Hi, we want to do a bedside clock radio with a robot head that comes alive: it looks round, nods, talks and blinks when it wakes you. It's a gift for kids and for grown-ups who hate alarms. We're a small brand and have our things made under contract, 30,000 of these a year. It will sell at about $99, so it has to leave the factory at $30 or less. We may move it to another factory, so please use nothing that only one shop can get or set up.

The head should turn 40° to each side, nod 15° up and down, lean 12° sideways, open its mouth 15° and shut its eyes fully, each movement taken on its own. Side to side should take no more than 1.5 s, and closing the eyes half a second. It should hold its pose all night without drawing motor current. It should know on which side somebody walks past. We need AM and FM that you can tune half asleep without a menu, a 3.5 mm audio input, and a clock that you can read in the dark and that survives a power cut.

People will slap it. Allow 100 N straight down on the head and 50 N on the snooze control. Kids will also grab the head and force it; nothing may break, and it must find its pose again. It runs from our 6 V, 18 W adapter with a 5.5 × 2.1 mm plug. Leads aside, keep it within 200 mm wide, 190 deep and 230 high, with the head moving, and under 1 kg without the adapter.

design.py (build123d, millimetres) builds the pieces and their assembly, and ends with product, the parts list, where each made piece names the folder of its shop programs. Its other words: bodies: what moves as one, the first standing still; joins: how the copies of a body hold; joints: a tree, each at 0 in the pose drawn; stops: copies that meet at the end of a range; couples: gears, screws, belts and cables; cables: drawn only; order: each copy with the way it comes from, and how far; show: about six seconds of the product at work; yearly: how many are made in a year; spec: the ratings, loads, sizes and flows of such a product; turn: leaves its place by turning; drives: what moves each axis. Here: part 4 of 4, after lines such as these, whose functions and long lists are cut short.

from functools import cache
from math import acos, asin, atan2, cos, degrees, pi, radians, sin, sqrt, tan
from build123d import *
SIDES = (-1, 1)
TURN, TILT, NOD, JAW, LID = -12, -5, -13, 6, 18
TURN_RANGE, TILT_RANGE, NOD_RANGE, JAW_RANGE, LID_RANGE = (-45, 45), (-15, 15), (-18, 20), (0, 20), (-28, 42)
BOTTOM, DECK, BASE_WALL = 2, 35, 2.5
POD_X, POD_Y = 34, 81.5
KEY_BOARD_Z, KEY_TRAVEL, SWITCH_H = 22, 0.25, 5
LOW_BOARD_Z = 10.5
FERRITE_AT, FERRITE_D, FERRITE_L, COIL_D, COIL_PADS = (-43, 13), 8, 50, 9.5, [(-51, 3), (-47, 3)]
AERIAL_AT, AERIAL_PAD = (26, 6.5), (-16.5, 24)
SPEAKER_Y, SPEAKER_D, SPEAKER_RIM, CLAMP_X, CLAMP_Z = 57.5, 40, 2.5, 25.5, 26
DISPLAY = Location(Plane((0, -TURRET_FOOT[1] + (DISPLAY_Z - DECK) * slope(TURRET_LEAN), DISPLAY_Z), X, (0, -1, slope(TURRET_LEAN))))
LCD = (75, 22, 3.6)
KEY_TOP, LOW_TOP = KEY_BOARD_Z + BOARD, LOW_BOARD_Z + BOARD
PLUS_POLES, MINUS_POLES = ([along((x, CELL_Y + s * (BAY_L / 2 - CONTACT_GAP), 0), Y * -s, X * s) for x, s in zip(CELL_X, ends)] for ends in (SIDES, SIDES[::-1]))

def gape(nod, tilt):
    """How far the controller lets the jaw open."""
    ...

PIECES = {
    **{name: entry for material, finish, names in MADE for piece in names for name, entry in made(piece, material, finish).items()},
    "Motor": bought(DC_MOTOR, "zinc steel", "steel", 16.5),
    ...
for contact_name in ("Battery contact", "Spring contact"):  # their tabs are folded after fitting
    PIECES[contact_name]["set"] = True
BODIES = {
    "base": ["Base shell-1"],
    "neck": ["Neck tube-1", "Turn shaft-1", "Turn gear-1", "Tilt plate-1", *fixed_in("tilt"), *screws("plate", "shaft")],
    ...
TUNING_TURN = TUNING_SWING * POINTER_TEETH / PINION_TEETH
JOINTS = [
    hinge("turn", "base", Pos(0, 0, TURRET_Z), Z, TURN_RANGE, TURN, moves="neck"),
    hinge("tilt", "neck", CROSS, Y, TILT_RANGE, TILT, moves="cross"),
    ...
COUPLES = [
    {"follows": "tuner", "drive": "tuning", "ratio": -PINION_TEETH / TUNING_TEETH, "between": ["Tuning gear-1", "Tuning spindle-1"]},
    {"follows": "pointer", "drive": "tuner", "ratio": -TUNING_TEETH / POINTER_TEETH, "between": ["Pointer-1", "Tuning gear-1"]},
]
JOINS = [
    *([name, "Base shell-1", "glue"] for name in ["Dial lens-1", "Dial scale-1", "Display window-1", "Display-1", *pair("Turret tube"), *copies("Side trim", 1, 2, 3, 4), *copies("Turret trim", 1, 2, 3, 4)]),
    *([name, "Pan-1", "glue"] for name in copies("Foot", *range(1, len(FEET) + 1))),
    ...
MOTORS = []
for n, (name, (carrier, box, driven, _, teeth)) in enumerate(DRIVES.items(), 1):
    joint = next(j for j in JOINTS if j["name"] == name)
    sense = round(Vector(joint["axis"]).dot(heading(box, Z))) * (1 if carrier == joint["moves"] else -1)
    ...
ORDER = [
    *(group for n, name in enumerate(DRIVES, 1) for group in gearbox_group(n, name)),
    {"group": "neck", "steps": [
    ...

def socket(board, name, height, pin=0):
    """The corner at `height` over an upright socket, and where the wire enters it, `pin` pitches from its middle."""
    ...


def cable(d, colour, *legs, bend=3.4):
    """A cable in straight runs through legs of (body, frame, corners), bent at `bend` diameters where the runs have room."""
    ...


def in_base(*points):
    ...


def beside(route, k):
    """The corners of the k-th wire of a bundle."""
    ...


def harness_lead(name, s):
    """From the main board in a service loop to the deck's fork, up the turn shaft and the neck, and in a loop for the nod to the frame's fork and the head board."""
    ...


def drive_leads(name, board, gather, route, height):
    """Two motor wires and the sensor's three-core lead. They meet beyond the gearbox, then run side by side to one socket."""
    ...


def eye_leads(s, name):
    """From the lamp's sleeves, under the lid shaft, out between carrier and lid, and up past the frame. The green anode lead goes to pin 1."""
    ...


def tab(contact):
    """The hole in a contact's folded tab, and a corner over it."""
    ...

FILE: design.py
# Rails: 6 V 3 A from the regulated plug-in adapter, through a resettable fuse and a diode, feeds the motor bridges, the amplifier and the LEDs;
# 3.3 V 0.1 A from a regulator feeds controller, speech memory, radio, display, keys and position sensors; 3 V from two AAA cells keeps only the clock.
# Transistors on the main board switch the radio, the eye and crown LEDs and the display's backlight.
# Turn and tilt: bridges U3 and U4, each motor by two wires, its sensor by a three-core lead to an ADC input, all in the main board's socket of that name.
# Nod, jaw and lids: bridges U5 to U7. Their wires and sensor leads plug into the head board; a 6-core lead takes the motors down the neck, an 8-core lead the sensors and LEDs.
# A motor draws 0.2 A at its rated load, 0.38 A on its slipping clutch and 0.7 A at stall; a bridge bears 1.8 A, an SH contact 1 A. The controller ramps each start to 0.45 A
# and cuts a motor that misses its angle for 2 s. Five starts at once, with speech (0.25 A), logic and LEDs (0.15 A), take 2.65 A.
# Keys. The controller sets the amplifier's gain: by the wheel for the radio, and never below a loud level for the alarm.
# Both harness leads come with their plugs on, which pass the turn shaft's bore and the neck's slot, the wider one first; the tilt lead's plug passes the bore lengthwise.
# Their loop in the head is 4 mm longer than a head on its forward stop needs. Every lead from shell to pan is long enough to be plugged with the pan 100 mm away.
CABLES = [
    harness_lead("sensors", -1), harness_lead("motors", 1),
    *drive_leads("turn", "main", ([(52, 3, -11.5), (56, -8, -12)], [(52, -9, -11)], [(53, -14, -10)]), [(62, 12, 18), (74, 12, 18), (74, -18, 18), (43, -18, 18), (43, 1, 20.5), (36, 1, 22)], 22.5),
    *drive_leads("tilt", "main", ([], [(52.5, 1, -0.5)], [(53.5, -2, 1)]), [(-3.1, -1, 44), (-3.1, -0.3, 33), (-5, 0, 16), (-5, -24, 16), (25, -24, 16), (25, -9, 19), (-5, -9, 21), (-5, -30, 21.2)], 22.2),
    *drive_leads("nod", "head", ([], [], []), [(-16, -4, 62)], 62),
    *drive_leads("jaw", "head", ([], [], []), [(16, -5, 63)], 62),
    *drive_leads("lids", "head", ([], [], []), [(10, 35, 43), (10, 31, 53), (9, 23, 60)], 62),
    *eye_leads(-1, "left eye"), *eye_leads(1, "right eye"),
    cable(1.2, "grey", in_base(*socket("keys", "main", 33.5)[::-1], (-14, -39.5, 33.5), (-14, -39.5, 18), (-14, -54, 18), (52, -52, 18), (44, -38, 20), *socket("main", "keys", 22))),
    cable(1.2, "grey", ("base", DISPLAY, [(19, -7, -BASE_WALL - LCD[2] + 0.2), (19, -7, -BASE_WALL - LCD[2] - 3.5)]),
          in_base((19, -30, 33), (-44, -26, 34), (-44, -35, 28), *socket("main", "display", 22))),
    cable(1.2, "grey", in_base(*socket("radio", "main", 23)[::-1], *socket("main", "radio", 23))),
    *(cable(1, colour, in_base((s * 3, SPEAKER_Y - 15, DECK - BASE_WALL - 7.4), (s * 3, SPEAKER_Y - 19 - s * 0.6, DECK - BASE_WALL - 7.4),
                               *beside([(54, 38.5, 25), (52, 47, 21), (0, 43, 21.5)], -s / 2), *socket("main", "speaker", 22 - s / 2, s / 2))) for s, colour in zip(SIDES, ("red", "black"))),
    *(cable(1, colour, in_base(*tab(contact), (38, -24 + s, 21.4), *socket("main", "cells", 21.6, s / 2))) for contact, s, colour in zip((PLUS_POLES[0], MINUS_POLES[1]), SIDES, ("red", "black"))),
    cable(1, "red", in_base(*tab(MINUS_POLES[0]), *tab(PLUS_POLES[1])[::-1])),
    *(cable(0.5, "#b87333", in_base((x, FERRITE_AT[1] - COIL_D / 2, LOW_TOP + 5), (x, y, LOW_TOP + 5), (x, y, LOW_TOP))) for x, y in COIL_PADS),
    # The FM aerial leaves under the main board and lies coiled beside the base
    cable(1.3, "black", in_base((*AERIAL_PAD, LOW_BOARD_Z), (*AERIAL_PAD, 6), (-7, 35, 6.5), (AERIAL_AT[0], 55, AERIAL_AT[1]), (AERIAL_AT[0], POD_Y + 9, AERIAL_AT[1]), (43, 88, 8), (43, 66, 11),
                                (65, 48, 10), (78, 32, 5), (92, 24, 0.8), (107, 40, 0.8), (97, 60, 0.8), (81, 48, 0.8), (86, 28, 2.4), (94, 8, 0.8), (92, -7, 0.8)), bend=8),
]

product = {
    "name": "Animatronic robot head clock radio",
    "yearly": 30000,
    "pieces": PIECES,
    "bodies": BODIES,
    "joins": JOINS,
    "joints": JOINTS,
    "couples": COUPLES,
    "stops": [{"joint": "tuning", "at": s * TUNING_TURN, "between": ["Pointer-1", "Pan-1"]} for s in SIDES],
    "drives": MOTORS,
    "cables": CABLES,
    "order": ORDER,
    "show": [
        {"light": True, "move": {"lids": LID - LID_RANGE[1], "turn": -35 - TURN, "jaw": -JAW}, "seconds": 0.9},
        {"move": {"turn": 35 - TURN, "tilt": 12 - TILT, "nod": -NOD, "jaw": 16 - JAW}, "seconds": 1.4},
        {"move": {"jaw": -JAW, "lids": LID - LID_RANGE[0]}, "seconds": 0.45},
        {"move": {"jaw": gape(0, 12) - JAW, "lids": LID - LID_RANGE[1]}, "seconds": 0.45},
        {"move": {"turn": -TURN, "tilt": -12 - TILT, "jaw": -JAW, "tuning": 150}, "seconds": 1},
        {"move": {"jaw": 14 - JAW, "snooze key": KEY_TRAVEL}, "seconds": 0.4},
        {"move": {"tilt": -TILT, "nod": 18 - NOD, "jaw": -JAW, "lids": LID - LID_RANGE[0], "snooze key": 0}, "seconds": 0.9},
        {"move": {"turn": 0, "tilt": 0, "nod": 0, "jaw": 0, "lids": 0, "tuning": 0}, "seconds": 0.9},
    ],
    "spec": {
        "size": [180, 171, None], "grams": 850, "volts": 6, "watts": 18,
        # a sleeper's slap on the head and on the snooze bar
        "loads": [{"on": "Crown-1", "newtons": 100, "way": [0, 0, -1]}, {"on": "Snooze bar-1", "newtons": 50, "way": [0, 0, -1]}],
    },
}
